Subject: Handheld OTDR for our field crews

Hello,

We install and repair fibre links for offices and street networks. We need a handheld fibre OTDR tester with a touch screen, to find breaks and bad joints on site. We expect to take 4,000 a year.

It must test singlemode fibre at 1310 and 1550 nm and multimode at 850 and 1300 nm, on two FC connectors (IEC 61754-13, M8 x 0.75, 2.5 mm ferrule). A red fault-finding light for 2.5 mm ferrules is also needed. Crews clean the connector end faces daily, without opening the case. They also swap the measuring optics on site, in gloves and without tools; no catch may need more than 20 N. Changing the battery may take a screwdriver.

Ready to carry, it should stay within 310 x 150 x 80 mm and 1.5 kg, and hang from a strap at any corner. It should measure for seven hours on a charge. The screen should be at least 5 inches. Start and home must work in gloves. It charges from our 15 V, 2 A adapter (5.5 x 2.1 mm plug) and takes RJ45, USB-A, micro-USB and 3.5 mm headset plugs. Results also go out by wireless.

Life is rough. Allow for 100 N pressed straight onto a test connector, 100 N pulling either top corner backwards, 50 N on a button, and a 1 m drop. Dust must stay off the connectors when they are idle, and away from the screen's face.

The mechanical parts, without electronics, optics, display and battery, should cost no more than 90 euros a set. The maker builds instruments and moulds its own plastics. Its toolroom can manage moulds with side slides for two parts at most, and assembly is by hand at benches.

Regards,
Field Equipment Purchasing

# The design

**Fitting a fibre store behind a screen**

Three things take the room: a screen of 5 inches or more, a battery for seven hours, and fibre that must not be bent tightly. I take 30 mm as the smallest bend radius. Each wavelength needs its own laser, and each connector needs a combiner, a coupler, a receiver and five splices, so the fibre store is large: 93 x 133 mm.

I first try the optics end to end with the screen. A 5.7 inch display is 127 mm long, the key area 55 mm, the fibre store turned crosswise 93 mm, and the connectors with their caps 35 mm. That makes 310 mm before any wall, so it loses. I put the optics in a module on the back of a mainframe instead.

The battery could lie between the two, but its 20 mm would take the depth from 66.7 to 86.7 mm, over the limit of 80. It goes below the module, in its own well. The pack is 7.2 V and 7 Ah. At 6 W while measuring, 7.2 x 7 / 6 = 8.4 hours.

From the front, the order is fascia, glass, LCD, an aluminium carrier, the main board, the bay floor 32 mm behind the front rim, and the module.

**Getting the module on and off in gloves**

Thumbscrews are cheap, but 5 mm of M3 thread takes ten turns each, and a half-loose one looks tight. I choose two quarter-turn levers. Each turns a 4 mm stainless shaft with a 1.5 x 8 mm cross pin. The pin passes a keyhole in the mainframe's ledge, turns, and is pulled by a spring into a groove 0.8 mm deep. An open lever stands about 16 mm out of the side, so nobody misses it.

The spring has 0.7 mm wire, a mean diameter of 6.1 mm and six coils: 70,000 x 0.7^4 / (8 x 6.1^3 x 6) = 1.54 N/mm. Compressed by 8.4 mm, it gives 13 N. Pushing the lever in by its full 1.2 mm takes 14.8 N.

The module is laid in the bay 22 mm high and slid down onto its 20-way plug. Two lips on its sides pass under ribs in the bay. Lips and ribs have slanted ends, so they are free of each other after 13 mm of travel, and the module lifts off with 9 mm in hand.

**Shells, glass and keys**

For the case I weigh a light-alloy casting against moulded PC-ABS. A casting needs machining, and it would shut in the antenna. At 90 euros a set, PC-ABS wins. I take a flame-retardant grade, because there is a lithium pack inside. Walls are 2.2 mm, and on the mainframe a 2 mm TPE skin is moulded over them for grip and drops. The module and the battery door stay bare.

The slide limit shapes these parts. Undersides of ribs, lips and tray fingers are formed by mould steel that rises through windows in the wall behind them. Only the battery door, with its two hooks, needs slides.

The glass sits behind the fascia on a foam frame, with 3 mm of overlap all round. A foam pad and the carrier press it forward. The two aluminium sheet parts are laser cut, which saves a blanking die for each. Foam is cut on steel-rule dies.

Home and Test are 25.5 x 10 mm keys on 37 mm centres, which leaves 11.5 mm between them for a gloved finger. Both come from one mould. A silicone mat with carbon pills closes the openings and returns the keys. All keys stop 0.6 mm below the front rim, so laying the tester face down presses nothing. After 1.5 mm a key lands on two bars of the shell, which spares the mat and the board.

The sockets sit in sunk bezels at the sides. The network jack stands 6 mm further out than the others, so that a finger reaches the plug's latch.

For the strap, a 3 x 18 mm steel pin crosses each corner eye, with 9 mm free between its seats. Five times the tester's weight is 63 N: 63 x 9 / 4 / 2.65 = 53 MPa, easy for steel. A bare plastic bar would wear.

**Connectors that can be cleaned**

With a fixed FC adapter, the inner ferrule sits at the bottom of a deep hole. I make the adapter removable: a knurled collar draws it down on a stainless port body, and it comes off with its alignment sleeve inside. Adapters and collars are turned from brass, which cuts fast, and nickel plated. Rubber caps on tethers cover the ports. Two horns on the module stand 2.8 mm beyond the caps' studs.

The port bodies stand in a 2 mm aluminium panel, backed along one edge by ribs of the case. The worse port lies between ribs 37 mm apart, 25 mm from one and 12 mm from the other. Under 100 N the moment is 100 x 25 x 12 / 37 = 811 N mm. The panel has 7.65 mm of width left beside the hole, so the stress is 811 / (7.65 x 2² / 6) = 159 MPa, against about 190 at yield. This treats the panel as a strip lying on the ribs. In fact its bent foot holds the other edge, so the load also twists it.

**Putting it together**

The front shell takes its inserts, then the keys from the front, and the fascia is bonded over them. Foam, display, pad and carrier follow from behind, then keymat, key board, main board, bezels and strap pins. Six screws close the rear shell, and battery and door go in last.

In the module, the acquisition board goes into the base, the fibre tray over it, then the port panel. The fibres are spliced and coiled with everything open. The cover follows, then adapters, collars and caps. Springs and levers drop in from outside, and the cross pins lock them. The cover can later come off with both latches in it.

**Check against the request**

- Size: met. The body is 279.4 x 133.3 x 66.7 mm, against 310 x 150 x 80; the cap tethers bow out to about 74 mm.
- Mass: met, 1.28 kg against 1.5.
- Seven hours: met, 8.4 hours with a new pack. Once age or cold takes a sixth of its capacity, nothing is spare; I still have to ask the buyer whether older packs must last as long.
- Screen: met, 5.7 inches.
- Wavelengths and red light: met, with four lasers on two ports and a separate red source.
- FC plugs: not fully met. Thread, ferrule and key slot are provided. To save length, the alignment sleeve is short and holds the plug's ferrule for 2.9 mm, and the standard's collar round it is left out. The adapter must grow to take the standard's sleeve and collar, and the caps and horns with it: there are 310 - 279.4 = 30.6 mm to spare, though longer horns give a pull on the top corners more leverage. The model below still has the short adapter, and can't be released until that is changed. Repeatability is to be tested.
- Cleaning without opening the case: met; with the adapter off, the ferrule stands 5 mm out of its port.
- Optics swap: met for tools (none) and force (14.8 N a lever, against 20); handling in gloves is to be tested.
- Battery: met, one slotted screw that stays in the door.
- Charger, network, USB and headset sockets: each has its opening in a bezel. Only the network jack is drawn so far; the others are still to be placed on the main board. Charging from 15 V, 2 A isn't shown until its circuit is designed.
- Wireless: an antenna sits behind the plastic front; range to be tested.
- Gloved keys: to be tested. I expect about 2.5 N.
- Strap: the pins hold by the working above; their plastic seats are to be tested.
- 100 N on a connector: to be tested. The working above covers the panel in plain bending, but not its twist or the 1.3 mm plastic ribs. If the ribs carry it all, the nearer takes 68 N some 6 mm from its root: 68 x 6 / (1.3 x 5² / 6) = 75 MPa, over the 55 or so at which PC-ABS yields. They must be thickened, and the twist worked out, first.
- 100 N backwards on a top corner: to be tested. The module pivots on its foot, and if the latches took it all they would carry 100 x 177 / 94 = 188 N, all on the near one. But the levers give 1.2 mm on their springs, so the bay's ribs take the pull first, up to 100 x 177 / 52 = 340 N, and the windows under them leave them weakly backed. The walls round those windows must be stiffened, and the stress in lips and ribs worked out, before release.
- 50 N on a key: to be tested. The stop bars hang on four small lands, 7.2 mm² in all. That is 7 MPa in plain tension, but peeling adds to it; that is still to be calculated, and the lands lengthened if it comes near yield.
- 1 m drop: to be tested; the module has no rubber. In a fall on the top or the back, its horns or back strike first, so they need bumpers.
- Dust: caps cover the ports and foam seals the glass, to be tested. The side sockets are open, so I claim no sealing of the case.
- Slides: met, one part.
- 90 euros: not costed; it takes a priced parts list to settle. Moulded shells, the shared key mould, windows instead of slides, and standard screws, pins and inserts serve it.

Some screw bosses reach 6 mm of plastic where they join the wall. They may sink, but on the mainframe the rubber hides it. The bare module cover has about 4 mm at its four bosses, which need deeper cores.

design.py (build123d, millimetres) builds the pieces and their assembly, and ends with product, the parts list, where each made piece names the folder of its shop programs. Its other words: bodies: what moves as one, the first standing still; joins: how the copies of a body hold; joints: a tree, each at 0 in the pose drawn; after: joints that move first; holds_by: the pair that keeps a setting, or hand, or load; stops: copies that meet at the end of a range; springs: their two ends; cables: drawn only; order: each copy with the way it comes from, and how far; show: about six seconds of the product at work; stands: false if it is held, hung or bolted down; comes_out: pulls right out; bends: pressed aside as the other moves; in_place: wound, tied or threaded where it sits; yearly: how many are made in a year; spec: the ratings, loads, sizes and flows of such a product; turn: leaves its place by turning; aside: pushed off its place meanwhile; tools: tool points with their payload. Part 1 of 2:

FILE: design.py
"""Handheld fibre OTDR tester: a touch-screen mainframe with a four-wavelength module docked on its back."""
from functools import cache
from math import cos, radians, sin, tan

from build123d import *


def pair(x, z):
    return [(-x, z), (x, z)]


def both(xs):
    return [s * x for s in (-1, 1) for x in xs]


# Case. Places are (x, z); depths are y, counted back from the front rim
SEAM, WAIST = 20, 155
SKIN, WALL, DRAFT = 2, 2.2, 1  # rubber skin on a rigid wall
MID, INNER = SKIN + WALL / 2, SKIN + WALL
LEAN = tan(radians(DRAFT))
# Outlines: depth; half width at foot, waist and head; lowest and highest z; bow of foot and head; corner radius
RIM = (0, 48.5, 59, 57.5, 4, 239, 3, 4, 10)
FASCIA = (2, 42.5, 51, 50.5, 24.5, 236, 2, 4, 7)
CREASE = (13, 57.9, 66.2, 62.5, 0.5, 257.5, 4.5, 4.5, 13)
GIRTH = (SEAM, 58.4, 66.65, 63, 0, 258.5, 4.5, 4.5, 13)
SHOULDER = (44, 57.5, 65.8, 62, 1.5, 256, 4.5, 4.5, 12)
HUMP = (64, 45, 47.5, 46, 13, 245, 1, 1, 7)
FASCIA_T = 1.5
FACE_Y = FASCIA[0] + FASCIA_T  # the front shell's outside
INSIDE_Y = FACE_Y + WALL
LIP_H = 2.5
SOUND_HOLES = [(x, 250.5) for x in (-2.8, 0, 2.8)]
SPEAKER, SPEAKER_Y, SPEAKER_SIZE = (0, 250), 16, (15, 6, 2.5)
ANTENNA = (0, 86)
FOOT_SCREWS, LEDGE_SCREWS, HEAD_SCREWS = pair(47.5, 38), pair(54, 181), pair(40, 242)
CASE_SCREWS = FOOT_SCREWS + LEDGE_SCREWS + HEAD_SCREWS
INSERT_D, INSERT_L, BOSS_D, CLEAR_D, BORE_D = 4, 5, 8, 3.4, 6.2  # M3
STUD_D, PILOT_D, SMALL_CLEAR_D = 4.6, 1.7, 2.4  # thread-forming screws 2.2
STRAP_EYES = [(46.5, 16, -45, 18), (50.5, 242.5, 45, 238.5)]  # centre of the corner, its direction, z of the guard wall
EYE_H = 9
STRAP_PIN_D, STRAP_PIN_L, STRAP_PIN_Y, STRAP_PIN_R = 3, 18, 16, 6.5  # a steel pin behind each eye's bar carries the strap, seated in both shells
STRAP_PINS = [p for x, z, a, _ in STRAP_EYES for p in pair(x + STRAP_PIN_R * cos(radians(a)), z + STRAP_PIN_R * sin(radians(a)))]

# Display, 5.7 inch
SCREEN, SCREEN_W, SCREEN_H = (0, 164), 90, 120
GLASS = (96, 126, 1.5)
LCD = (98.5, 127, 6.5)
CARRIER_Y, CARRIER_T = INSIDE_Y + LCD[2] + 1, 1.5
CARRIER_SCREWS = pair(36, 97.7) + pair(36, 230.3)
LCD_RIBS = pair(LCD[0] / 2 + 0.95, 127) + pair(LCD[0] / 2 + 0.95, 208)
FLEX_Z = 124
TOUCH_TAIL, TAIL_W = (16, SCREEN[1] - LCD[1] / 2 - 1), 12  # the touch panel's tail passes round the LCD's lower edge
# Foam: thickness, then outline and window as (width, height, corner radius)
FOAM_FRAME = (1, (*GLASS[:2], 2), (SCREEN_W, SCREEN_H, 0.5))
DISPLAY_PAD, BATTERY_PAD = (1.5, (90, 120, 3), (74, 104, 3)), (2.5, (40, 8, 3))

# Keys
BAR_KEYS, POWER_KEY = pair(18.5, 60), (0, 40)
KEYS = BAR_KEYS + [POWER_KEY]
KEY_W, KEY_H, POWER_D, KEY_PROUD, KEY_TRAVEL = 25.5, 10, 7, 1.4, 1.5
KEY_FLANGE, STOP_X, STOP = 1, 4.2, (2, 1.5)  # the flange lands on two bars, so that a hard push spares the dome
STOP_Y = FACE_Y + KEY_FLANGE + KEY_TRAVEL
KEY_BOARD_Y, BOARD_T = 11, 1.6
KEY_SCREWS = pair(24, 28.5) + pair(24, 74)
KEY_TAIL = (0, 73.2)
KEY_BOARD, MAT = (76, 55, 51.5), (70, 37.5, 50.75)  # width, height, z of the middle
MAT_RIM, MAT_SQUEEZE, MAT_VENT = 2, 0.9, (1.5, 0.4)
PILL_D, PILL_T, PILL_GAP, STEM_D, STEM_L = 3, 0.5, 1, 3, 3  # the pills are moulded into the domes, and each key's stem stands on one
DOME, DOME_INSIDE = [(9.6, 1.2), (4.8, 3.7), (4.8, 4.9)], [(8.2, 0), (8.2, 0.9), (4, 3.1)]  # (side, height): about 2.5 N, with 0.4 of preload

# Main board and sockets
MAIN_Y = 22.4
MAIN_TOP = MAIN_Y + BOARD_T
SOCKET_EDGE = 52.5
MAIN_EDGE = [(SOCKET_EDGE, 20), (SOCKET_EDGE, 81), (58.5, 87), (58.5, 236.5), (46.5, 236.5), (46.5, 248)]
MAIN_SLOTS = [(0, FLEX_Z, 44), (0, 80, 24)]  # x, z, length
MAIN_SCREWS = pair(44, 88)
BEZEL_X, BEZEL_T, BEZEL_H = SOCKET_EDGE + 0.2, 1.5, 20
BEZELS = {-1: (21, 70), 1: (21, 76)}  # z from and to on each side
NETWORK_OUT, NETWORK_W = 6, 18.4  # the jack stands out on a tongue of the board, so that a finger reaches the plug's latch
NETWORK_X = BEZEL_X + BEZEL_T + NETWORK_OUT
POWER_Z, LAMP_Z, NETWORK_Z, HEADSET_Z, USB_Z, MICRO_Z = 28, 44, 57.5, 27.5, 53, 68.5
BATTERY_LEAD, KEY_LEAD, RADIO_LEAD, SPEAKER_LEAD = (-22, 70), (0, 73), (28, 66), (0, 242)
NETWORK_PEGS, HEADSET_PEGS = [(7.65 - NETWORK_X, NETWORK_Z + s * 5.715) for s in (-1, 1)], [(x, HEADSET_Z) for x in (43.7, 50.7)]
DISPLAY_LEAD, TOUCH_LEAD = (-8, 133), (TOUCH_TAIL[0], 133)

# Module bay, battery well and door
BAY_Z, BAY_Y, LEDGE_Y, BAY_X = 98, 32, 41, 47.5
BAY = [(42.5, BAY_Y), (BAY_X - 0.2, 36), (BAY_X, LEDGE_Y), (80, LEDGE_Y), (80, 80)]
STEP_Z, STEP_W = 196, 2.5  # the bay widens above the keyholes
RIB_X, RIB_Y, RIB_Z, RIB_L, RIB_RAMP = 45.7, LEDGE_Y - WALL, 147.5, 25, 4
MARK_X, MARKS, DOCK_TRAVEL = 56, (119.5, 134.5), 22  # the module is laid in with its foot between the marks
LATCHES = pair(54.5, 192)
DOCK_W, DOCK_Y, DOCK_Z0, DOCK_Z1 = 32, 44, 89, 107  # a 20-way plug, wired the maker's own way
BLADE_W, POST_X, POST_D, POST_LEAD = 18, 12, 3, 2.5  # two guide posts lead and guard its contact blade
BATTERY, BATTERY_Z, WELL_Y = (75, 68, 20), 50.5, 40.3
SCOOPS, SCOOP, SCOOP_Y = pair(28, 87.5), (18, 14), 48  # room for two fingers at the pack's upper end
DOOR_X, DOOR_Y, DOOR_SCREW, DOOR_SEAT = 42, 46, (0, 90), HUMP[0] - 3.2
CAPTIVE_D, CAPTIVE_NECK = 3, (2.2, 2)  # the door is tapped M3, and keeps its screw, which turns in it by a neck
TAB_X, TAB_Y, TAB_Z, TAB_W, DOOR_SLIDE = 40, HUMP[0] - INNER - 0.2, 34, 10, 11  # the door's two hooks slide up under the shell

# Module
MODULE_SEAM, MODULE_BACK, MODULE_TOP, MODULE_Z, PLAY = 47, 66.7, 252, BAY_Z - 0.2, 0.3
WING_Y, TONGUE_Y, TONGUE_X = LEDGE_Y, BAY_Y + PLAY, RIB_X - 0.25
PLAN = [(64.5, MODULE_Z), (66, WAIST), (66.3, 277), (64.5, 279.4), (55.5, 279.4), (52, 275), (50.5, MODULE_TOP)]
TONGUE = [(41, TONGUE_Y), (TONGUE_X - 0.15, 35.6), (TONGUE_X, WING_Y), (TONGUE_X, 60)]
NOSE = [(TONGUE_X - 2.5, MODULE_Z), (TONGUE_X + 2.5, MODULE_Z + 8), (TONGUE_X + 2.5, 300)]  # the tongue's foot finds its way between the ribs
ROOF = [(70, 30), (70, 46.5), (46.5, MODULE_BACK)]
RIDGE = [(30, 90), (56, 90), (MODULE_BACK, 103), (MODULE_BACK, 250), (52, 288), (30, 288)]
HOOK_PLAY = 0.2  # the lips run free under the ribs, and the latches' springs hold the wings on the ledges
HOOK_Z, HOOK_L, HOOK_Y, HOOK_RAMP = 149.5, 13, RIB_Y - HOOK_PLAY, (5, 0.7)  # a ramp leads each lip in
MODULE_SCREWS, MODULE_SCREW_Y = pair(55, 112) + pair(55, 238), 44.2
LEVER_W, LEVER_L, LEVER_H, RECESS_Y, LATCH_LIFT = 10, 28, 7.2, 51, 5.5
PRESS, DETENT, LEVER_PLAY = 1.2, 0.8, 0.4  # how far a lever can be pushed in, the detent's depth, the gap to the recess's walls
LEVER_Y, LEVER_STOPS = RECESS_Y + PRESS, (-1, 92.4)  # degrees from the detent at which the lever meets those walls
SHAFT_D, SHAFT_PLAY, HEAD_D, HEAD_H, HEAD_Y, TIP_Y = 4, 0.04, 7, 3.5, LEVER_Y + 2.2, 36
PIN_D, PIN_L = 1.5, 8  # spring pin to ISO 8752
PIN_Y = LEDGE_Y - WALL - PIN_D / 2
CUP_D, CUP_WALL, CUP_Y = 7.2, 1.4, PIN_Y + PIN_D / 2 + LATCH_LIFT  # a cup in the cover seats the spring and keeps the latch in
FLATS, FLATS_H, NECK_D, NECK_Z, NECK_W = 5, 2.5, 5.2, 1, 1.5  # these key the shaft's head in the lever
SPRING_D, SPRING_WIRE, SPRING_COILS, SPRING_FREE, SPRING_Y = 6.8, 0.7, 6, 16.5, CUP_Y + 2  # 13 N as fitted
PORTS, LOCATOR_X, PORT_Y = (-38.5, 13), 36, 52
PANEL_Z, PANEL = MODULE_TOP - WALL - 0.4, (95, 17, 2)
PANEL_FOOT, PANEL_SCREWS = (80, 13), pair(24.5, 240)  # its bent foot is screwed to the base
PANEL_RIBS, END_RIB_X, PANEL_RIB_Z = (-12, 25), 45.6, PANEL_Z - PANEL[2] - 2.55  # these ribs back it
TETHERS, TETHER_Y, TETHER_D = (-44, 7, 23), PORT_Y + 9.6, 1.8  # each is knotted behind a slot that the panel shuts
FINE, PORT_THREAD, COLLAR_THREAD, FC_THREAD, RELIEF, RELIEF_DEPTH = 0.75, 10, 12, 8, 1.3, 0.55  # FC face to IEC 61754-13: M8 x 0.75, ferrule 2.5, key slot
PORT_D, FLANGE_H, PORT_IN, PORT_OUT, PORT_FLAT = 14, 2, 8, 7, 4  # the flat keys the port in the panel
SPIGOT_D, SPIGOT_H, KEY_R, KEY_L, KEY_OUT = 5, 1.2, 4, 4, 1.5  # the spigot centres the adapter, and a pin keys it
FERRULE_D, FERRULE_L, FERRULE_BORE, FERRULE_TIP, FERRULE_FLANGE = 2.5, 8, 2.53, 13.2, (4, 3)
FERRULE_SEAT, LOCK_D, LOCK_DRILL, LOCK_L, LOCK_TAP = FERRULE_TIP - FERRULE_L, 5, 4.2, 5, 3.5  # a hollow screw clamps the ferrule's flange on its seat
SLEEVE_L, SLEEVE_BORE, LIP_BORE, LIP_T = 7, 3.4, 2.7, 0.5  # the sleeve floats between a lip of the adapter and one of its holder
HOLDER_Z, HOLDER_L, HOLDER_LIP, HOLDER_GRIP = 1.4, 4, 0.7, 0.03
ADAPTER_D, ADAPTER_BASE, ADAPTER_NOSE, ADAPTER_H = 11, 5.5, 4.2, 13.5
COLLAR_D, COLLAR_H, COLLAR_LIP, COLLAR_TAP, COLLAR_DRILL, COLLAR_BORE = 15, 11, 1.5, 6, 11.2, 8.3
FC_BORE, FC_DEPTH, KEY_SLOT = 6.2, 3.7, (2.2, 3)  # the sleeve is short, and the standard's collar round it is left off
CAP, CAP_Z, SMALL_CAP, SMALL_CAP_Z = (20, 20, 7.5, 3.6), 253.5, (10, 6.6, 5.5, 1.4), PANEL_Z + 1.4  # diameter, height, bore, roof
CAP_SKIRT = (COLLAR_D + 1, 11)  # clears the collar, so that the cap grips only the keyed adapter

# Inside the module
ACQ_Y, ACQ = 39.4, (85, 125, 163.2)  # width, height, z of the middle
ACQ_TOP = ACQ_Y + BOARD_T
ACQ_SCREWS, TRAY_SCREWS = pair(36, 108) + pair(36, 218), [(0, 158), (0, 182)]
CAN_D, CAN_Z, CAN_BODY, CAN_L, DIODE_X, LASER_X = 6, 144, 14, 24, 17, (28, 36)
SHIELD_L, SHIELD_H, SHIELD_T, SHIELD_VENT, SHIELD_NOTCH = 26, 6, 0.3, 2, (5.4, 3.7)
SHIELD_Z, PULSER_X = CAN_Z - SHIELD_L / 2, sum(LASER_X) / 2
RECEIVER_SHIELD, PULSER_SHIELD = (44, DIODE_X), (18, LASER_X[1] - PULSER_X)  # width, and x of the notches that the cans' leads pass
TRAY_Y, TRAY_T, TRAY_R, TRAY_H, HUB_R, HUB_L = 47.3, 1.5, 46.5, 10.5, 30, 35  # no fibre bends tighter than the hub
TRAY_FLOOR, TRAY_TOP = TRAY_Y + TRAY_T, TRAY_Y + TRAY_H
LANE_Z, LANE_L, LANES, TURN_Z = 149, 40, (31.8, 35.7, 39.6, 43.3), 193  # each lane takes two tubes, one on the other
FINGER, FINGER_ANGLES = (12, 5, 1.2), (25, 60, 120, 155)  # these keep the loops down
SPLICE_D, TUBE_D, LOCATOR_LEAD = 2.4, 3, (26, 219)
LANE_D = (SPLICE_D, TUBE_D, SPLICE_D, SPLICE_D)
LOWER, UPPER = ([(x, TRAY_FLOOR + d * high) for x, d in zip(LANES, LANE_D)] for high in (0.5, 1.5))
COMBINER, COUPLER, SPLICES = LOWER[1], UPPER[1], [LOWER[0], LOWER[2], LOWER[3], UPPER[2], UPPER[3]]

UP = (Align.CENTER, Align.CENTER, Align.MIN)
DOWN = (Align.CENTER, Align.CENTER, Align.MAX)
CUT = Mode.SUBTRACT


# Features that run along the depth, from y0 to y1; a positive draft narrows them toward y1
def level(y):
    return Plane.XZ.offset(-y)


def block(places, w, h, y0, y1, draft=0, r=0, mode=Mode.ADD):
    with BuildSketch(level(y0)) as plan:
        with Locations(*places):
            RectangleRounded(w, h, r) if r else Rectangle(w, h)
    return extrude(plan.sketch, y0 - y1, taper=draft, mode=mode)


def post(places, d, y0, y1, draft=0, mode=Mode.ADD):
    with BuildSketch(level(y0)) as plan:
        with Locations(*places):
            Circle(d / 2)
    return extrude(plan.sketch, y0 - y1, taper=draft, mode=mode)


def mirrored(half):
    return half + [(-u, v) for u, v in reversed(half)]


def profile(plane, points, grow=0, r=0):
    with BuildSketch(plane) as shape:
        with BuildLine():
            Polyline(*points, close=True)
        make_face()
        if grow:
            offset(amount=grow, kind=Kind.INTERSECTION)
        if r:
            fillet(shape.vertices(), r)
    face = shape.sketch.face()
    return face if face.normal_at().dot(plane.z_dir) > 0 else -face


def slab(points, y0, y1, draft=0, mode=Mode.ADD):
    """That outline and its mirror image."""
    return extrude([profile(level(y0), [(s * x, z) for x, z in points]) for s in (-1, 1)], y0 - y1, taper=draft, mode=mode)


def turned(*points, mode=Mode.ADD):
    return revolve(profile(Plane.XZ, points), Axis.Z, mode=mode)


def outline(row, inset=0, deeper=0):
    y, foot, waist, head, z0, z1, bow0, bow1, r = row
    foot, waist, head, z0, z1 = foot - inset, waist - inset, head - inset, z0 + inset, z1 - inset
    with BuildSketch(level(y + deeper)) as shape:
        with BuildLine():
            for s in (1, -1):
                ThreePointArc((s * foot, z0 + bow0), (s * waist, WAIST), (s * head, z1 - bow1))
            ThreePointArc((-foot, z0 + bow0), (0, z0), (foot, z0 + bow0))
            ThreePointArc((-head, z1 - bow1), (0, z1), (head, z1 - bow1))
        make_face()
        fillet(shape.vertices(), r - inset)
    return shape.sketch.face()


def edges_at(part, y):
    return [e for e in part.edges() if all(abs((e @ t).Y - y) < 0.01 for t in (0, 0.5, 1))]


# Bodies: t is the distance inside the outer surface, and past carries a body beyond its seam
@cache
def front_body(t, past=0):
    sections = [outline(RIM, 0.6 * t, t and t + FACE_Y - SKIN), outline(CREASE, t, t / 2), outline(GIRTH, t)]
    with BuildPart() as body:
        loft(sections + [outline(GIRTH, t, past)] * bool(past), ruled=True)
        if not t:
            fillet(edges_at(body, CREASE[0]), 6)
            fillet(edges_at(body, RIM[0]), 2)
    return body.part


@cache
def bay(t=0):
    z = BAY_Z - t
    with BuildPart() as room:
        stations = ((0, 0), (STEP_Z - 0.4 * t, 0), (STEP_Z + STEP_W - 0.4 * t, STEP_W), (300, STEP_W))
        loft([profile(Plane.XY.offset(at), mirrored([(x + wider, y) for x, y in BAY]), t) for at, wider in stations], ruled=True)
        extrude(profile(Plane.YZ, [(0, z + BAY_Y * LEAN), (100, z - (100 - BAY_Y) * LEAN), (100, 290), (0, 290)]), 100, both=True, mode=Mode.INTERSECT)
    return room.part


@cache
def rear_body(t, past=0):
    sections = [outline(GIRTH, t), outline(SHOULDER, t, -0.4 * t), outline(HUMP, t / 2, -t)]
    with BuildPart() as body:
        loft([outline(GIRTH, t, -past)] * bool(past) + sections, ruled=True)
        if not t:
            fillet(edges_at(body, SHOULDER[0]) + edges_at(body, HUMP[0]), 4)
    return body.part


@cache
def rear_core(t, past=0):
    """The rigid rear shell's solid form, with the module bay and the battery well sunk in it."""
    t_wall = t - SKIN
    with BuildPart() as body:
        add(rear_body(t, past))
        add(bay(t_wall), mode=CUT)
        block([(0, BATTERY_Z)], BATTERY[0] + 1 + 2 * t_wall, BATTERY[1] + 1 + 2 * t_wall, WELL_Y - t_wall, 70, -DRAFT, 1 + t_wall, CUT)
        block(SCOOPS, SCOOP[0] + 2 * t_wall, SCOOP[1] + 2 * t_wall, SCOOP_Y - t_wall, 70, -DRAFT, 3 + t_wall, CUT)
    return body.part


@cache
def seam_ring(outer, inner, height):
    with BuildPart() as ring:
        extrude(outline(GIRTH, outer), height, dir=(0, 1, 0))
        extrude(outline(GIRTH, inner), height, dir=(0, 1, 0), mode=CUT)
    return ring.part


@cache
def side_openings(gap=0.5):
    """Notches at the seam: one for each socket bezel, and two at each corner, round the bar of a strap eye."""
    with BuildPart() as notches:
        for s, (z0, z1) in BEZELS.items():
            block([(s * (BEZEL_X + 10), (z0 + z1) / 2)], 19, z1 - z0 + 2 * gap, SEAM, SEAM + BEZEL_H + 0.2, DRAFT)
        with BuildSketch(level(SEAM)):
            for x, z, angle, _ in STRAP_EYES:
                with Locations(Location((x, z), angle)):
                    with Locations((11.5, -3.5), (11.5, 3.5)):
                        Rectangle(8.5, 3)
            mirror(about=Plane.YZ)
        extrude(amount=-EYE_H, taper=DRAFT)
    return notches.part


def strap_walls(y):
    """Walls that shut each strap eye off from the inside."""
    for x, _, angle, z in STRAP_EYES:
        s = 1 if angle > 0 else -1
        with BuildSketch(level(SEAM)) as wall:
            with Locations((x - 2, z)):
                Rectangle(20, 1.3, align=(Align.MIN, Align.CENTER))
            with Locations((x - 2, z + s * 9.35)):
                Rectangle(1.3, 20)
            mirror(about=Plane.YZ)
        extrude(wall.sketch, SEAM - y, taper=-0.75)


def key_outline(plane, grow, bar):
    if bar:
        with BuildSketch(plane) as shape:
            with BuildLine():
                Polyline(*mirrored([(KEY_W / 2 - 1.5 + grow, -KEY_H / 2 - grow), (KEY_W / 2 + grow, KEY_H / 2 + grow)]), close=True)
            make_face()
            fillet(shape.vertices().group_by(Axis.Y)[0], 3.5 + grow)
            fillet(shape.vertices().group_by(Axis.Y)[-1], 1.5 + grow)
    else:
        with BuildSketch(plane) as shape:
            Circle(POWER_D / 2 + grow)
    return shape.sketch


def key_holes(grow=1.4):
    return [extrude(key_outline(Plane((x, 0, z), (1, 0, 0), (0, -1, 0)), grow, (x, z) in BAR_KEYS), STOP_Y, dir=(0, 1, 0), mode=CUT) for x, z in KEYS]


def keyholes(y0, y1, d, draft=0):
    """A latch passes these when it is turned a quarter."""
    post(LATCHES, d, y0, y1, mode=CUT)
    block(LATCHES, PIN_D + 0.9, PIN_L + 1, y0, y1, draft, mode=CUT)


# Mainframe
@cache
def sound_window():
    with BuildPart() as window:
        block([SOUND_HOLES[1]], 8.4, 2.2, SPEAKER_Y, 0, DRAFT)
    return window.part

@cache
def make_front_shell():
    with BuildPart() as shell:
        post(CASE_SCREWS, BOSS_D - 0.4, MAIN_Y, 0, -DRAFT)
        for places, y in ((MAIN_SCREWS, MAIN_Y), (CARRIER_SCREWS, CARRIER_Y), (KEY_SCREWS, KEY_BOARD_Y)):
            post(places, STUD_D, y, 0, -DRAFT)
        block([SPEAKER], SPEAKER_SIZE[0] + 0.6, SPEAKER_SIZE[1] + 0.6, SPEAKER_Y, 0, -DRAFT)
        block([SPEAKER], SPEAKER_SIZE[0] - 2, SPEAKER_SIZE[1] - 2, SPEAKER_Y, 0, DRAFT, mode=CUT)
        block(LCD_RIBS, 1.2, 16, INSIDE_Y + LCD[2], 0, -DRAFT)
        for places, w, h in ((pair(MAT[0] / 2 + 0.7, MAT[2]), 1.2, 16), ([(0, MAT[2] + s * (MAT[1] / 2 + 0.7)) for s in (-1, 1)], 16, 1.2)):  # these ribs locate the keymat
            block(places, w, h, INSIDE_Y + 2.5, 0, -DRAFT)
        strap_walls(0)
        post(STRAP_PINS, STRAP_PIN_D + 2.8, SEAM, 0, -DRAFT)
        add(front_body(MID, 5), mode=Mode.INTERSECT)
        add(front_body(SKIN).cut(front_body(INNER, 1)))
        add(seam_ring(INNER - 1, INNER, LIP_H).cut(side_openings(2.5)))
        post(CASE_SCREWS, INSERT_D + 0.04, MAIN_Y, MAIN_Y - INSERT_L - 0.3, 0.7, CUT)
        post(CASE_SCREWS[:4], 3.6, MAIN_Y - 1, INSIDE_Y + 1, DRAFT, CUT)
        post(HEAD_SCREWS, 3.6, MAIN_Y - 1, 12, DRAFT, CUT)
        for places, y in ((MAIN_SCREWS, MAIN_Y), (CARRIER_SCREWS, CARRIER_Y), (KEY_SCREWS, KEY_BOARD_Y)):
            post(places, PILOT_D, y, y - 6.2, mode=CUT)
        block([SCREEN], GLASS[0] + 0.6, GLASS[1] + 0.6, 0, INSIDE_Y + 0.5, r=2.3, mode=CUT)
        block([TOUCH_TAIL], TAIL_W, 4, 0, INSIDE_Y + 0.5, r=1, mode=CUT)
        post(STRAP_PINS, STRAP_PIN_D + 0.04, STRAP_PIN_Y, SEAM, -0.5, CUT)
        for (x, z), h in zip(KEYS, (KEY_H, KEY_H, POWER_D)):
            block([(x - STOP_X, z), (x + STOP_X, z)], STOP[0], h + 4.6, INSIDE_Y, STOP_Y + STOP[1], DRAFT)
        key_holes()
        add(sound_window(), mode=CUT)
    return shell.part


@cache
def front_skin():
    """The front half's outside, with the fascia's recess sunk inside the rim."""
    with BuildPart() as skin:
        add(front_body(0))
        loft([outline(FASCIA, -1.8, -2.5), outline(FASCIA), outline(FASCIA, 0.05, FASCIA_T + 0.5)], ruled=True, mode=CUT)
    return skin.part


@cache
def make_front_overmould():
    with BuildPart() as rubber:
        add(front_skin())
        add(front_body(SKIN, 1), mode=CUT)
        post(SOUND_HOLES, 1.5, 0, SPEAKER_Y, mode=CUT)
    return rubber.part


@cache
def make_fascia():
    with BuildPart() as fascia:
        extrude(outline(FASCIA, 0.2), FASCIA_T, dir=(0, 1, 0))
        block([SCREEN], SCREEN_W, SCREEN_H, 0, 7, r=0.5, mode=CUT)
        key_holes(0.3)
        chamfer([e for e in edges_at(fascia, FASCIA[0]) if abs(e.center().X) < 35 and 30 < e.center().Z < 70], 0.45)
    return fascia.part


def keycap(bar):
    top = FASCIA_T + KEY_PROUD
    with BuildPart() as key:
        extrude(key_outline(Plane.XY, 0, bar), top, dir=(0, 0, 1))
        fillet(key.edges().group_by(Axis.Z)[-1], 0.7)
        extrude(key_outline(Plane.XY, 1.1, bar), KEY_FLANGE, dir=(0, 0, -1))  # flange
        extrude(key_outline(Plane.XY.offset(-KEY_FLANGE), -1.1, bar), KEY_FLANGE + top - 1.3, dir=(0, 0, 1), mode=CUT)
        turned((0, 2), (STEM_D / 2, 2), (STEM_D / 2 - 0.05, -STEM_L), (0, -STEM_L))  # stem
    return key.part


def make_bar_key():
    return keycap(True)


def make_power_key():
    return keycap(False)


def mat_vents(grow=0):
    """Channels under the mat, through which a pressed dome breathes into the others."""
    (w, depth), (x, z) = MAT_VENT, BAR_KEYS[1]
    with BuildPart() as vents:
        with Locations((0, z - MAT[2])):
            Box(2 * x, w + 2 * grow, depth + grow, align=UP)
            Box(w + 2 * grow, z - POWER_KEY[1], depth + grow, align=(Align.CENTER, Align.MAX, Align.MIN))
    return vents.part


def make_keymat():
    """Three square domes, each with a plunger for its pill, on a sheet whose rim seals against the front shell."""
    w, h, z = MAT
    vents = mat_vents()
    with BuildPart() as mat:
        Box(w, h, KEY_BOARD_Y - INSIDE_Y + MAT_SQUEEZE, align=UP)
        with Locations((0, 0, 1.2)):
            Box(w - 2 * MAT_RIM, h - 2 * MAT_RIM, 6, align=UP, mode=CUT)
        for x, key_z in KEYS:
            for stages, mode in ((DOME, Mode.ADD), (DOME_INSIDE, CUT)):
                for side, height in stages:
                    with BuildSketch(Plane((x, key_z - z, height))):
                        Rectangle(side, side)
                loft(ruled=True, mode=mode)
            with Locations((x, key_z - z, PILL_GAP + PILL_T)):
                Cylinder(PILL_D / 2, 2.4, align=UP)
        add(vents, mode=CUT)
    return mat.part


def flat(w, h, t, r, holes=(), d=SMALL_CLEAR_D):
    with BuildPart() as plate:
        with BuildSketch():
            RectangleRounded(w, h, r)
            if holes:
                with Locations(*holes):
                    Circle(d / 2, mode=CUT)
        extrude(amount=t)
    return plate.part


def make_key_board():
    w, h, z = KEY_BOARD
    return flat(w, h, BOARD_T, 2, [(x, sz - z) for x, sz in KEY_SCREWS])


def foam(t, outer, inner=None):
    with BuildPart() as frame:
        add(flat(*outer[:2], t, outer[2]))
        if inner:
            add(flat(*inner[:2], t, inner[2]), mode=CUT)
    return frame.part


def make_foam_frame():
    return foam(*FOAM_FRAME)


def make_display_pad():
    return foam(*DISPLAY_PAD)


def make_display_carrier():
    """Clamps the display through its pad; the origin is the centre of the screen."""
    holes = [(x, z - SCREEN[1]) for x, z in CARRIER_SCREWS]
    top = holes[-1][1] + 4
    with BuildPart() as carrier:
        with BuildSketch():
            RectangleRounded(92, 2 * top, 3)
            with Locations((0, top)):
                RectangleRounded(40, 14, 3, mode=CUT)
            with Locations((TOUCH_TAIL[0], -top)):
                RectangleRounded(TAIL_W + 2, 14, 3, mode=CUT)
            with Locations((0, FLEX_Z - SCREEN[1])):
                SlotOverall(44, 8, mode=CUT)
            with Locations(*holes):
                Circle(SMALL_CLEAR_D / 2, mode=CUT)
        extrude(amount=CARRIER_T)
    return carrier.part


def make_main_board():
    edge, tip, half = mirrored(MAIN_EDGE), NETWORK_X - BEZEL_T - 0.2, NETWORK_W / 2
    edge[-1:-1] = [(-x, NETWORK_Z + dz) for x, dz in ((SOCKET_EDGE, half), (tip, half), (tip, -half), (SOCKET_EDGE, -half))]
    with BuildPart() as board:
        extrude(profile(Plane.XY, [(x, -z) for x, z in edge], r=1.5), BOARD_T)
        for places, d in ((CASE_SCREWS, CLEAR_D), (MAIN_SCREWS, SMALL_CLEAR_D), (NETWORK_PEGS, 3.2), (HEADSET_PEGS, 1.5)):
            with Locations(*[(x, -z) for x, z in places]):
                Cylinder(d / 2, 5, mode=CUT)
        with BuildSketch():
            for x, z, length in MAIN_SLOTS:
                with Locations((x, -z)):
                    SlotOverall(length, 4)
        extrude(amount=BOARD_T, mode=CUT)
    return board.part


@cache
def jack_room(grow=0):
    """The hollow behind the left bezel's raised floor."""
    z0, z1 = NETWORK_Z - NETWORK_W / 2 - 1.5, BEZELS[-1][1] - 1.4
    with BuildPart() as room:
        with BuildSketch(Plane.YZ.offset(-BEZEL_X)), Locations((SEAM + BEZEL_H / 2, (z0 + z1 - grow / 2) / 2)):
            Rectangle(BEZEL_H - 2.8 + grow, z1 - z0 + 1.5 * grow)
        extrude(amount=-NETWORK_OUT - grow, taper=0.5)
    return room.part


def bezel(s, windows, rounds):
    """A sunk socket surround for side s; windows are (z, y over the board, width, height)."""
    z0, z1 = BEZELS[s]
    floor = Plane.YZ.offset(s * BEZEL_X)
    middle = (SEAM + BEZEL_H / 2, (z0 + z1) / 2)
    with BuildPart() as surround:
        with BuildSketch(floor), Locations(middle):
            RectangleRounded(BEZEL_H, z1 - z0, 1.5)
        extrude(amount=s * 14, taper=0.5)
        add(rear_body(0.3, 1), mode=Mode.INTERSECT)
        with BuildSketch(floor), Locations(middle):
            Rectangle(BEZEL_H, z1 - z0 + 4)
        extrude(amount=s * BEZEL_T)
        with BuildSketch(floor.offset(s * BEZEL_T)), Locations(middle):
            RectangleRounded(BEZEL_H - 2.8, z1 - z0 - 2.8, 0.8)
        extrude(amount=s * 14, taper=-0.5, mode=CUT)
        if s < 0:
            add(jack_room(BEZEL_T))
            add(jack_room(), mode=CUT)
        with BuildSketch(floor):
            for z, y, w, h in windows:
                with Locations((MAIN_TOP + y, z)):
                    Rectangle(h, w)
            for z, y, d in rounds:
                with Locations((MAIN_TOP + y, z)):
                    Circle(d / 2)
        extrude(amount=s * (BEZEL_T + NETWORK_OUT), mode=CUT)
    return surround.part


def make_left_bezel():
    """RJ45 jack, barrel socket 5.5 x 2.1 and the charge lamp."""
    return bezel(-1, [(NETWORK_Z, 6.7, 16, 14), (POWER_Z, 5.5, 9.8, 11.8)], [(LAMP_Z, 1, 2)])


def make_right_bezel():
    """USB A, micro USB and the 3.5 mm headset jack."""
    return bezel(1, [(USB_Z, 3.6, 15.4, 8.2), (MICRO_Z, 1.5, 9, 4), (HEADSET_Z, 2.7, 6.8, 6.4)], [])


@cache
def rear_windows():
    """Openings through which the mould's core rises: under each rib, and for the docking plug."""
    with BuildPart() as windows:
        block(pair(RIB_X + 2.5, RIB_Z), 5, RIB_L, LEDGE_Y - WALL, BAY_Y - WALL - 1, -DRAFT)
        block([(0, (DOCK_Z0 + DOCK_Z1) / 2)], DOCK_W + 0.6, DOCK_Z1 - DOCK_Z0 + 0.6, DOCK_Y + 4.3, BAY_Y - WALL - 1, -DRAFT)
    return windows.part


@cache
def tab_slots():
    """Wide where the door's hooks go in, narrow where they hold."""
    with BuildPart() as slots:
        block(pair(DOOR_X - 2.5, TAB_Z - DOOR_SLIDE), 5, TAB_W + 1, TAB_Y - 2.5, HUMP[0], -0.7)
        block(pair(TAB_X - 1.7, TAB_Z - 1), 4, TAB_W + 3, TAB_Y - 2.5, HUMP[0], -0.7)
    return slots.part


@cache
def tab_rooms():
    with BuildPart() as rooms:
        block(pair(TAB_X + 1.15, TAB_Z - 1), 1.7, TAB_W + 3, HUMP[0] - INNER, WELL_Y - 3, -0.7)
    return rooms.part


@cache
def screw_bores():
    with BuildPart() as bores:
        post(CASE_SCREWS, BORE_D, MAIN_TOP + 2.5, 70, -DRAFT)
    return bores.part


@cache
def make_rear_shell():
    with BuildPart() as shell:
        post(CASE_SCREWS, BORE_D + 2.8, MAIN_TOP, 70, -DRAFT)
        post([DOOR_SCREW], BOSS_D - 0.4, DOOR_SEAT - INSERT_L - 2.5, 70, -DRAFT)
        strap_walls(60)
        post(STRAP_PINS, STRAP_PIN_D + 2.8, SEAM + EYE_H, 60, -DRAFT)
        for s, (z0, z1) in BEZELS.items():  # these ribs keep the bezel's flange in
            block([(s * (BEZEL_X + BEZEL_T + 6.4), z) for z in (z0 - 1.2, z1 + 1.2)], 12, 1.3, SEAM, 60, -0.5)
        post(LATCHES, PIN_L + 3, LEDGE_Y - WALL - DETENT, LEDGE_Y)  # each cross pin clicks into a groove with 45 degree flanks
        block(LATCHES, PIN_L + 1, PIN_D / 2, LEDGE_Y - WALL, LEDGE_Y - WALL - PRESS, -45, mode=CUT)
        add(rear_core(MID), mode=Mode.INTERSECT)
        add(rear_core(SKIN).cut(rear_core(INNER, 1)))
        z0, z1 = RIB_Z - RIB_L / 2, RIB_Z + RIB_L / 2
        slab([(RIB_X, z0), (RIB_X + 3, z0), (RIB_X + 3, z1), (BAY_X + 0.3, z1), (RIB_X, z1 - RIB_RAMP)], RIB_Y, LEDGE_Y)
        post(STRAP_PINS, STRAP_PIN_D + 0.04, STRAP_PIN_Y + STRAP_PIN_L + 0.2, SEAM, -0.5, CUT)
        post(STRAP_PINS, 2.2, SEAM + EYE_H, RIB_Y, DRAFT, CUT)
        for tool in (seam_ring(INNER - 1.1, INNER + 0.6, LIP_H + 0.2), side_openings(), rear_windows(), tab_slots(), tab_rooms(), screw_bores()):
            add(tool, mode=CUT)
        post(CASE_SCREWS, CLEAR_D, MAIN_TOP, BAY_Y, mode=CUT)
        block([(0, DOOR_SCREW[1] - DOOR_SLIDE / 2)], 11.4, 11.4 + DOOR_SLIDE, DOOR_SEAT, 70, r=5.6, mode=CUT)
        post([DOOR_SCREW], INSERT_D, DOOR_SEAT, DOOR_SEAT - INSERT_L - 1, mode=CUT)
        block([BATTERY_LEAD], 28, 22, WELL_Y - 3, WELL_Y + 1, r=2, mode=CUT)  # finger and thumb reach the battery's plug
        keyholes(LEDGE_Y - WALL - DETENT, LEDGE_Y, SHAFT_D + 0.6)
        block([(0, 206.5)], 49, 69, BAY_Y, BAY_Y - 0.3, r=2, mode=CUT)  # label recess
        with BuildSketch(level(LEDGE_Y)):  # docking marks
            for z, s in zip(MARKS, (-1, 1)):
                with Locations(*pair(MARK_X, z)):
                    Rectangle(13, 0.8)
                with Locations(*pair(MARK_X, z + 2.6 * s)):
                    Triangle(a=5.5, b=3.6, c=3.6, rotation=90 + 90 * s)
        extrude(amount=0.3, mode=CUT)
    return shell.part


@cache
def door_room(gap):
    with BuildPart() as room:
        block([(0, 50)], 2 * (DOOR_X - gap), 120, DOOR_Y + gap, 70, -DRAFT / 2)
    return room.part


@cache
def rear_skin():
    with BuildPart() as skin:
        add(rear_body(0))
        add(bay(), mode=CUT)
        add(rear_body(SKIN, 1), mode=CUT)
    return skin.part


@cache
def make_rear_overmould():
    with BuildPart() as rubber:
        add(rear_skin())
        for tool in (door_room(0), side_openings(), screw_bores()):
            add(tool, mode=CUT)
    return rubber.part


@cache
def make_battery_door():
    x, y, top = TAB_X, TAB_Y, TAB_Z + TAB_W / 2
    hook = [(x - 1.9, HUMP[0] - 1), (x - 1.8, y - 2), (x + 1.6, y - 2), (x + 1.6, y), (x, y), (x, HUMP[0] - 1)]
    with BuildPart() as door:
        add(rear_skin())
        add(door_room(0.35), mode=Mode.INTERSECT)
        with BuildPart():  # hooks, each with a lead-in
            for s in (-1, 1):
                extrude(profile(Plane.XY.offset(TAB_Z), [(s * u, v) for u, v in hook]), TAB_W, both=True)
                extrude(profile(Plane.YZ.offset(s * (x + 1)), [(y, top - 2), (y - 0.7, top), (y, top)]), 1, both=True, mode=CUT)
            block([(0, TAB_Z)], 100, TAB_W, HUMP[0], y - 3, DRAFT, mode=Mode.INTERSECT)
        post([DOOR_SCREW], 11, DOOR_SEAT, HUMP[0] - 1)
        post([DOOR_SCREW], 8.5, DOOR_SEAT + 1.4, 70, mode=CUT)
        post([DOOR_SCREW], CAPTIVE_D, DOOR_SEAT, 70, mode=CUT)
    return door.part


def make_battery_pad():
    return foam(*BATTERY_PAD)


# Module
def module_plan(t, y=MODULE_SEAM):
    return profile(level(y), mirrored(PLAN), -t, 0 if t else 2)


@cache
def base_body(t):
    with BuildPart() as body:
        extrude(module_plan(t), MODULE_SEAM - TONGUE_Y, taper=DRAFT)
        extrude(profile(Plane.XY, mirrored(TONGUE), -t), 300, mode=Mode.INTERSECT)
        extrude(profile(level(MODULE_SEAM), mirrored(NOSE), -t), MODULE_SEAM - TONGUE_Y, taper=DRAFT, mode=Mode.INTERSECT)
        with BuildPart() as wings:
            extrude(module_plan(t), MODULE_SEAM - WING_Y - t, taper=DRAFT)
            if not t:
                chamfer(edges_at(wings, WING_Y), 1.3)
    return body.part


@cache
def cover_body(t):
    x, z = LATCHES[1]
    with BuildPart() as body:
        extrude(module_plan(t), MODULE_SEAM - MODULE_BACK - 1, taper=DRAFT)
        extrude(profile(Plane.XY, mirrored(ROOF), -t, 0 if t else 4), 300, mode=Mode.INTERSECT)
        extrude(profile(Plane.YZ, RIDGE, -t, 0 if t else 4), 100, both=True, mode=Mode.INTERSECT)
        edge = LEVER_W / 2 + LEVER_PLAY  # the recess's walls stop the lever
        block(pair(x - edge + 15, z + edge - 20), 30 + 2 * t, 40 + 2 * t, RECESS_Y - t, 70, -DRAFT, 3 + t, CUT)
    return body.part


@cache
def module_ring(outer, inner, height):
    with BuildPart() as ring:
        extrude(module_plan(outer), -height)
        extrude(module_plan(inner), -height, mode=CUT)
    return ring.part


@cache
def base_windows():
    """Openings over each lip, for the docking socket and for the port panel."""
    z, (run, rise) = HOOK_Z - HOOK_L / 2, HOOK_RAMP
    with BuildPart() as windows:
        block(pair(TONGUE_X + 0.85, HOOK_Z), 2, HOOK_L, HOOK_Y - rise, WING_Y + WALL + 1, -DRAFT)
        extrude(profile(Plane.YZ, [(HOOK_Y - rise, z), (HOOK_Y, z + run), (HOOK_Y, z + 20), (HOOK_Y - rise, z + 20)]), 60, both=True, mode=CUT)
        block([(0, MODULE_Z + 1)], DOCK_W - 1.4, 4, ACQ_TOP - 0.2, MODULE_SEAM + 2, -DRAFT)
        block([(0, MODULE_TOP - 1)], PANEL[0] - 3, 3.4, PORT_Y - 7.3, MODULE_SEAM + 2, -DRAFT)
    return windows.part

@cache
def make_module_base():
    with BuildPart() as base:
        add(base_body(0))
        add(base_body(WALL), mode=CUT)
        add(module_ring(WALL - 1, WALL, 1.3))
        floor, wing = TONGUE_Y + 1, WING_Y + 1
        post(MODULE_SCREWS, BORE_D + 3, MODULE_SEAM, wing, -DRAFT)
        block(LATCHES, PIN_L, PIN_L + 4, CUP_Y - 0.1, wing, -DRAFT, 3)
        post(ACQ_SCREWS + TRAY_SCREWS + PANEL_SCREWS, STUD_D, ACQ_Y, floor, -DRAFT)
        block(PANEL_SCREWS, 1.3, 10, ACQ_Y, floor, -0.5)
        block(pair(END_RIB_X, PANEL_RIB_Z), 1.3, 5, MODULE_SEAM, wing, -0.5)
        x, z0, z1 = TONGUE_X, HOOK_Z - HOOK_L / 2, HOOK_Z + HOOK_L / 2
        slab([(x - 1, z0), (x - 0.3, z0), (x + 1.6, z0 + 3), (x + 1.6, z1), (x - 1, z1)], HOOK_Y, 36.4)  # lips that pass under the bay's ribs
        add(base_windows(), mode=CUT)
        post(MODULE_SCREWS, BORE_D, MODULE_SCREW_Y, WING_Y - 1, mode=CUT)
        post(MODULE_SCREWS, CLEAR_D, MODULE_SEAM, WING_Y, mode=CUT)
        post(ACQ_SCREWS + TRAY_SCREWS + PANEL_SCREWS, PILOT_D, ACQ_Y, TONGUE_Y + 1.5, mode=CUT)
        keyholes(WING_Y - 0.5, CUP_Y, SHAFT_D + 0.2, -DRAFT)
    return base.part


@cache
def cover_window():
    with BuildPart() as window:
        block([(0, MODULE_TOP - 1)], PANEL[0] - 3, 3.4, PORT_Y + 7.3, MODULE_SEAM - 1, -DRAFT)
        block([(x, MODULE_TOP - 1) for x in TETHERS], TETHER_D, 3.2, TETHER_Y + TETHER_D / 2, PORT_Y + 6, -DRAFT)
    return window.part


@cache
def make_module_cover():
    with BuildPart() as cover:
        post(MODULE_SCREWS, BOSS_D - 0.4, MODULE_SEAM, 70, -DRAFT)
        block([(x, PANEL_RIB_Z) for x in (*PANEL_RIBS, -END_RIB_X, END_RIB_X)], 1.3, 5, PORT_Y + 4, 70, -0.5)
        add(cover_body(WALL / 2), mode=Mode.INTERSECT)
        add(cover_body(0).cut(cover_body(WALL)))
        add(module_ring(WALL - 1.1, WALL + 0.1, 1.5), mode=CUT)
        post(MODULE_SCREWS, INSERT_D, MODULE_SEAM, MODULE_SEAM + INSERT_L + 1.2, mode=CUT)
        post(MODULE_SCREWS, 3.6, MODULE_SEAM + 1, MODULE_SEAM + 8.5, DRAFT, CUT)
        post(LATCHES, CUP_D + 2 * CUP_WALL, CUP_Y, RECESS_Y - 1, -DRAFT)
        post(LATCHES, CUP_D, SPRING_Y, RECESS_Y + 1, -DRAFT, CUT)
        post(LATCHES, SHAFT_D + 0.2, CUP_Y, SPRING_Y, mode=CUT)
        add(cover_window(), mode=CUT)
        block([(0, 229)], 86, 34, MODULE_BACK, MODULE_BACK - 0.3, r=2, mode=CUT)  # label recesses
        block([(0, 196)], 42, 16, MODULE_BACK, MODULE_BACK - 0.3, r=1, mode=CUT)
    return cover.part


def make_latch_lever():
    with BuildPart() as lever:
        with BuildSketch(), Locations((0, LEVER_L / 2 - LEVER_W / 4)):
            SlotOverall(LEVER_L + LEVER_W / 2, LEVER_W, rotation=90)
        extrude(amount=LEVER_H, taper=DRAFT)
        chamfer(lever.edges().group_by(Axis.Z)[-1], 1.2)
        with BuildSketch(), Locations((0, LEVER_L / 2 + 1.5)):
            SlotOverall(LEVER_L - 7, LEVER_W - 4, rotation=90)
        extrude(amount=LEVER_H - 2, taper=DRAFT, mode=CUT)
        Cone(HEAD_D / 2 + 0.2, HEAD_D / 2 + 0.1, HEAD_Y - LEVER_Y + 0.3, align=UP, mode=CUT)
        with Locations((0, 0, HEAD_Y - LEVER_Y)):
            add(make_latch_shaft(), mode=CUT)
    return lever.part


@cache
def make_latch_shaft():
    """The lever is moulded over its head."""
    r, h, tip = (SHAFT_D - SHAFT_PLAY) / 2, HEAD_D / 2, TIP_Y - HEAD_Y
    with BuildPart() as shaft:
        turned((0, tip), (r - 0.6, tip), (r, tip + 0.6), (r, 0), (h, 0), (h, NECK_Z), (NECK_D / 2, NECK_Z), (NECK_D / 2, NECK_Z + NECK_W),
               (h, NECK_Z + NECK_W), (h, HEAD_H - 0.4), (h - 0.4, HEAD_H), (0, HEAD_H))
        with Locations((0, 0, PIN_Y - HEAD_Y)):
            Cylinder(PIN_D / 2, 10, rotation=(0, 90, 0), mode=CUT)
        with Locations(*[(s * (FLATS / 2 + 1), 0, HEAD_H) for s in (-1, 1)]):
            Box(2, HEAD_D, FLATS_H, align=DOWN, mode=CUT)
    return shaft.part


def tube(d, bore, length):
    with BuildPart() as piece:
        Cylinder(d / 2, length, align=UP)
        if bore:
            Cylinder(bore / 2, length, align=UP, mode=CUT)
    return piece.part


def make_latch_spring():
    return tube(SPRING_D, SPRING_D - 2 * SPRING_WIRE, HEAD_Y - SPRING_Y)


def make_acquisition_board():
    w, h, z = ACQ
    return flat(w, h, BOARD_T, 2, [(x, z - sz) for x, sz in ACQ_SCREWS + TRAY_SCREWS])


def flange(plane, start, inside, height, t, r, width):
    """A tab that runs out from start and bends up, its inner face at inside."""
    with BuildSketch(plane) as section:
        with BuildLine():
            Polyline((start, 0), (inside + t, 0), (inside + t, height), (inside, height), (inside, t), (start, t), close=True)
        make_face()
        fillet(section.vertices().sort_by_distance((inside + t, 0))[0], r + t)
        fillet(section.vertices().sort_by_distance((inside, t))[0], r)
        mirror(about=Plane.YZ)
    extrude(section.sketch, width / 2, both=True)


def shield(w, notch_x):
    """Lid on z = 0, walls folded up; it covers the cans' leads, and their rear faces shut its notches."""
    t = SHIELD_T
    with BuildPart() as can:
        Box(w - 6 * t, SHIELD_L - 6 * t, t, align=UP)
        flange(Plane.XZ, 5, w / 2 - t, SHIELD_H, t, t, SHIELD_L - 6 * t)
        flange(Plane.YZ, 5, SHIELD_L / 2 - t, SHIELD_H, t, t, w - 6 * t)
        Cylinder(SHIELD_VENT / 2, 2, mode=CUT)
        with Locations((-notch_x, SHIELD_L / 2, SHIELD_H), (notch_x, SHIELD_L / 2, SHIELD_H)):
            Box(SHIELD_NOTCH[0], 2, SHIELD_NOTCH[1], align=DOWN, mode=CUT)
    return can.part


def make_receiver_shield():
    return shield(*RECEIVER_SHIELD)


def make_pulser_shield():
    return shield(*PULSER_SHIELD)


def racetrack(r, length, y, draft, mode=Mode.ADD):
    with BuildSketch(level(y)) as plan, Locations((0, LANE_Z + length / 2)):
        SlotCenterToCenter(length, 2 * r, rotation=90)
    return extrude(plan.sketch, y - TRAY_TOP, taper=draft, mode=mode)


def fingers(length, width, r):
    """Rectangles that end at radius r, round both ends of the tray."""
    return [Location((0, z), way * angle) * Location((r - length / 2, 0)) for z, way in ((LANE_Z, -1), (LANE_Z + LANE_L, 1)) for angle in FINGER_ANGLES], length, width


@cache
def finger_windows():
    """The mould rises through the tray's floor to form the fingers' undersides."""
    with BuildPart() as windows:
        block(*fingers(FINGER[0] + 0.5, FINGER[1] + 1, TRAY_R - 1.1), TRAY_Y, TRAY_TOP - FINGER[2], DRAFT)
    return windows.part


@cache
def make_fibre_tray():
    """A closed race for the tubes, fibre loops and spare turns; ribs under it hold the cans."""
    end, axis = LANE_Z + LANE_L, ACQ_TOP + CAN_D / 2
    with BuildPart() as tray:
        racetrack(HUB_R, HUB_L, TRAY_FLOOR, DRAFT)
        racetrack(HUB_R - TRAY_T, HUB_L, TRAY_FLOOR, -DRAFT, CUT)
        slab([(7, end - 8), (50, end - 8), (50, 250), (7, 250)], TRAY_FLOOR, TRAY_TOP, -DRAFT, CUT)  # the pigtails pass the hub's upper end on both sides
        with BuildPart():
            racetrack(TRAY_R, LANE_L, TRAY_Y, DRAFT)
            racetrack(TRAY_R - TRAY_T, LANE_L, TRAY_FLOOR, -DRAFT, CUT)
        slab([(8, 166), (28, 166), (28, end - 5), (38, end - 5), (38, 201), (26, 218), (8, 218)], TRAY_FLOOR, TRAY_Y, mode=CUT)  # here they rise through the floor
        block([(PORTS[0] + 3.5, 218), (PORTS[1] + 1.5, 233)], 6, 14, TRAY_FLOOR, TRAY_TOP, -DRAFT, mode=CUT)  # ways out to the ports
        block(*fingers(FINGER[0] + 0.6, FINGER[1], TRAY_R - 0.7), TRAY_TOP - FINGER[2], TRAY_TOP)
        add(finger_windows(), mode=CUT)
        for z in (LANE_Z + 8, end - 12):
            block(pair((TRAY_R + HUB_R - TRAY_T) / 2, z), TRAY_R - HUB_R, 2.4, TRAY_FLOOR, COUPLER[1] + 0.5, 0.5)
            for x, d in zip(LANES, LANE_D):
                block(pair(x, z), d + 0.04, 4, TRAY_FLOOR, TRAY_TOP, -0.5, mode=CUT)
        for z, d in ((CAN_Z + 5, CAN_D), (CAN_Z + CAN_BODY + 0.9, CAN_D - 1.9)):  # a cradle on the cans' bodies, and a fork at their shoulders
            block([(0, z)], 2 * LASER_X[1] + 10, 1.8, TRAY_Y, axis + 0.5, DRAFT)
            with Locations(*[(x, axis, z) for x in both((DIODE_X, *LASER_X))]):
                Cylinder(d / 2, 3, mode=CUT)
        post(TRAY_SCREWS, 7.8, TRAY_Y, ACQ_TOP, DRAFT)
        post(TRAY_SCREWS, 4.8, ACQ_TOP + 3, TRAY_FLOOR, -DRAFT, CUT)
        post(TRAY_SCREWS, SMALL_CLEAR_D, ACQ_TOP, TRAY_Y, mode=CUT)
    return tray.part


@cache
def panel_plate():
    with BuildPart() as plate:
        add(flat(*PANEL, 1.5, [(x, 0) for x in (*PORTS, LOCATOR_X)], PORT_THREAD + 0.3))
        with Locations(*[(x, PORT_FLAT + 1.2) for x in PORTS]):
            Box(PORT_THREAD, 2, PANEL[2], align=UP)
    return plate.part


def make_port_panel():
    (w, length), t, y = PANEL_FOOT, PANEL[2], ACQ_Y - PORT_Y
    with BuildPart() as panel:
        add(panel_plate())
        with BuildSketch(Plane.YZ) as foot:
            with BuildLine():
                Polyline((-8, 0), (-8, t), (y, t), (y, t - length), (y + t, t - length), (y + t, 0), close=True)
            make_face()
            fillet(foot.vertices().sort_by_distance((y, t))[0], 2 * t)
            fillet(foot.vertices().sort_by_distance((y + t, 0))[0], t)
        extrude(amount=w / 2, both=True)
        post([(x, z - PANEL_Z + t) for x, z in PANEL_SCREWS], SMALL_CLEAR_D, y, y + t, mode=CUT)
    return panel.part


def make_port_body():
    """z = 0 is the panel's face."""
    a, b, c, r, spigot, top = PORT_THREAD / 2, PORT_D / 2, COLLAR_THREAD / 2, FERRULE_BORE / 2, SPIGOT_D / 2 - 0.02, PORT_OUT + SPIGOT_H
    with BuildPart() as body:
        turned((LOCK_D / 2, -PORT_IN), (a - 0.6, -PORT_IN), (a, 0.6 - PORT_IN), (a, -RELIEF), (a - RELIEF_DEPTH, -RELIEF), (a - RELIEF_DEPTH, 0), (b, 0), (b, FLANGE_H),
               (c - RELIEF_DEPTH, FLANGE_H), (c - RELIEF_DEPTH, FLANGE_H + RELIEF), (c, FLANGE_H + RELIEF), (c, PORT_OUT - 0.5), (c - 0.5, PORT_OUT),
               (spigot, PORT_OUT), (spigot, top - 0.2), (spigot - 0.2, top), (r, top), (r, FERRULE_SEAT), (LOCK_DRILL / 2, FERRULE_SEAT), (LOCK_DRILL / 2, LOCK_TAP), (LOCK_D / 2, LOCK_TAP))
        with Locations((0, PORT_FLAT + 1)):
            Box(PORT_THREAD, 2, PORT_IN, align=DOWN, mode=CUT)
        with Locations((0, KEY_R, PORT_OUT)):
            Cylinder(PIN_D / 2 + 0.05, KEY_OUT + 0.5, align=DOWN, mode=CUT)
    return body.part


def make_port_adapter():
    """Sits keyed on the port body, under the collar, and takes an FC plug."""
    b, c, neck, floor, seat = ADAPTER_D / 2, FC_THREAD / 2, ADAPTER_H - ADAPTER_NOSE, ADAPTER_H - FC_DEPTH, HOLDER_Z + HOLDER_L
    with BuildPart() as adapter:
        turned((SPIGOT_D / 2 + 0.2, 0), (b - 0.2, 0), (b, 0.2), (b, ADAPTER_BASE), (c, ADAPTER_BASE), (c, neck - RELIEF), (c - RELIEF_DEPTH, neck - RELIEF), (c - RELIEF_DEPTH, neck), (c, neck),
               (c, ADAPTER_H - 0.4), (c - 0.4, ADAPTER_H), (FC_BORE / 2, ADAPTER_H), (FC_BORE / 2, floor), (LIP_BORE / 2, floor), (LIP_BORE / 2, floor - LIP_T), (SLEEVE_BORE / 2, floor - LIP_T),
               (SLEEVE_BORE / 2, seat), (SPIGOT_D / 2, seat), (SPIGOT_D / 2, 0.2))
        with Locations((0, -c, ADAPTER_H)):
            Box(KEY_SLOT[0], 2 * c, KEY_SLOT[1], align=DOWN, mode=CUT)
        with Locations((0, KEY_R)):
            Cylinder(PIN_D / 2, KEY_L - KEY_OUT, align=UP, mode=CUT)
    return adapter.part


def make_sleeve_holder():
    """Pressed into the adapter, so that the split sleeve comes off with it."""
    r = (SPIGOT_D + HOLDER_GRIP) / 2
    with BuildPart() as holder:
        turned((LIP_BORE / 2, 0), (r, 0), (r, HOLDER_L - 0.3), (r - 0.2, HOLDER_L), (SLEEVE_BORE / 2, HOLDER_L), (SLEEVE_BORE / 2, HOLDER_LIP), (LIP_BORE / 2, HOLDER_LIP))
    return holder.part


def make_port_collar():
    """A knurled ring that draws the adapter down on the port body."""
    b, c, lip = COLLAR_D / 2, COLLAR_THREAD / 2, COLLAR_H - COLLAR_LIP
    with BuildPart() as collar:
        turned((c, 0), (b - 0.4, 0), (b, 0.4), (b, COLLAR_H), (COLLAR_BORE / 2, COLLAR_H), (COLLAR_BORE / 2, lip), (COLLAR_DRILL / 2, lip), (COLLAR_DRILL / 2, COLLAR_TAP), (c, COLLAR_TAP))
    return collar.part
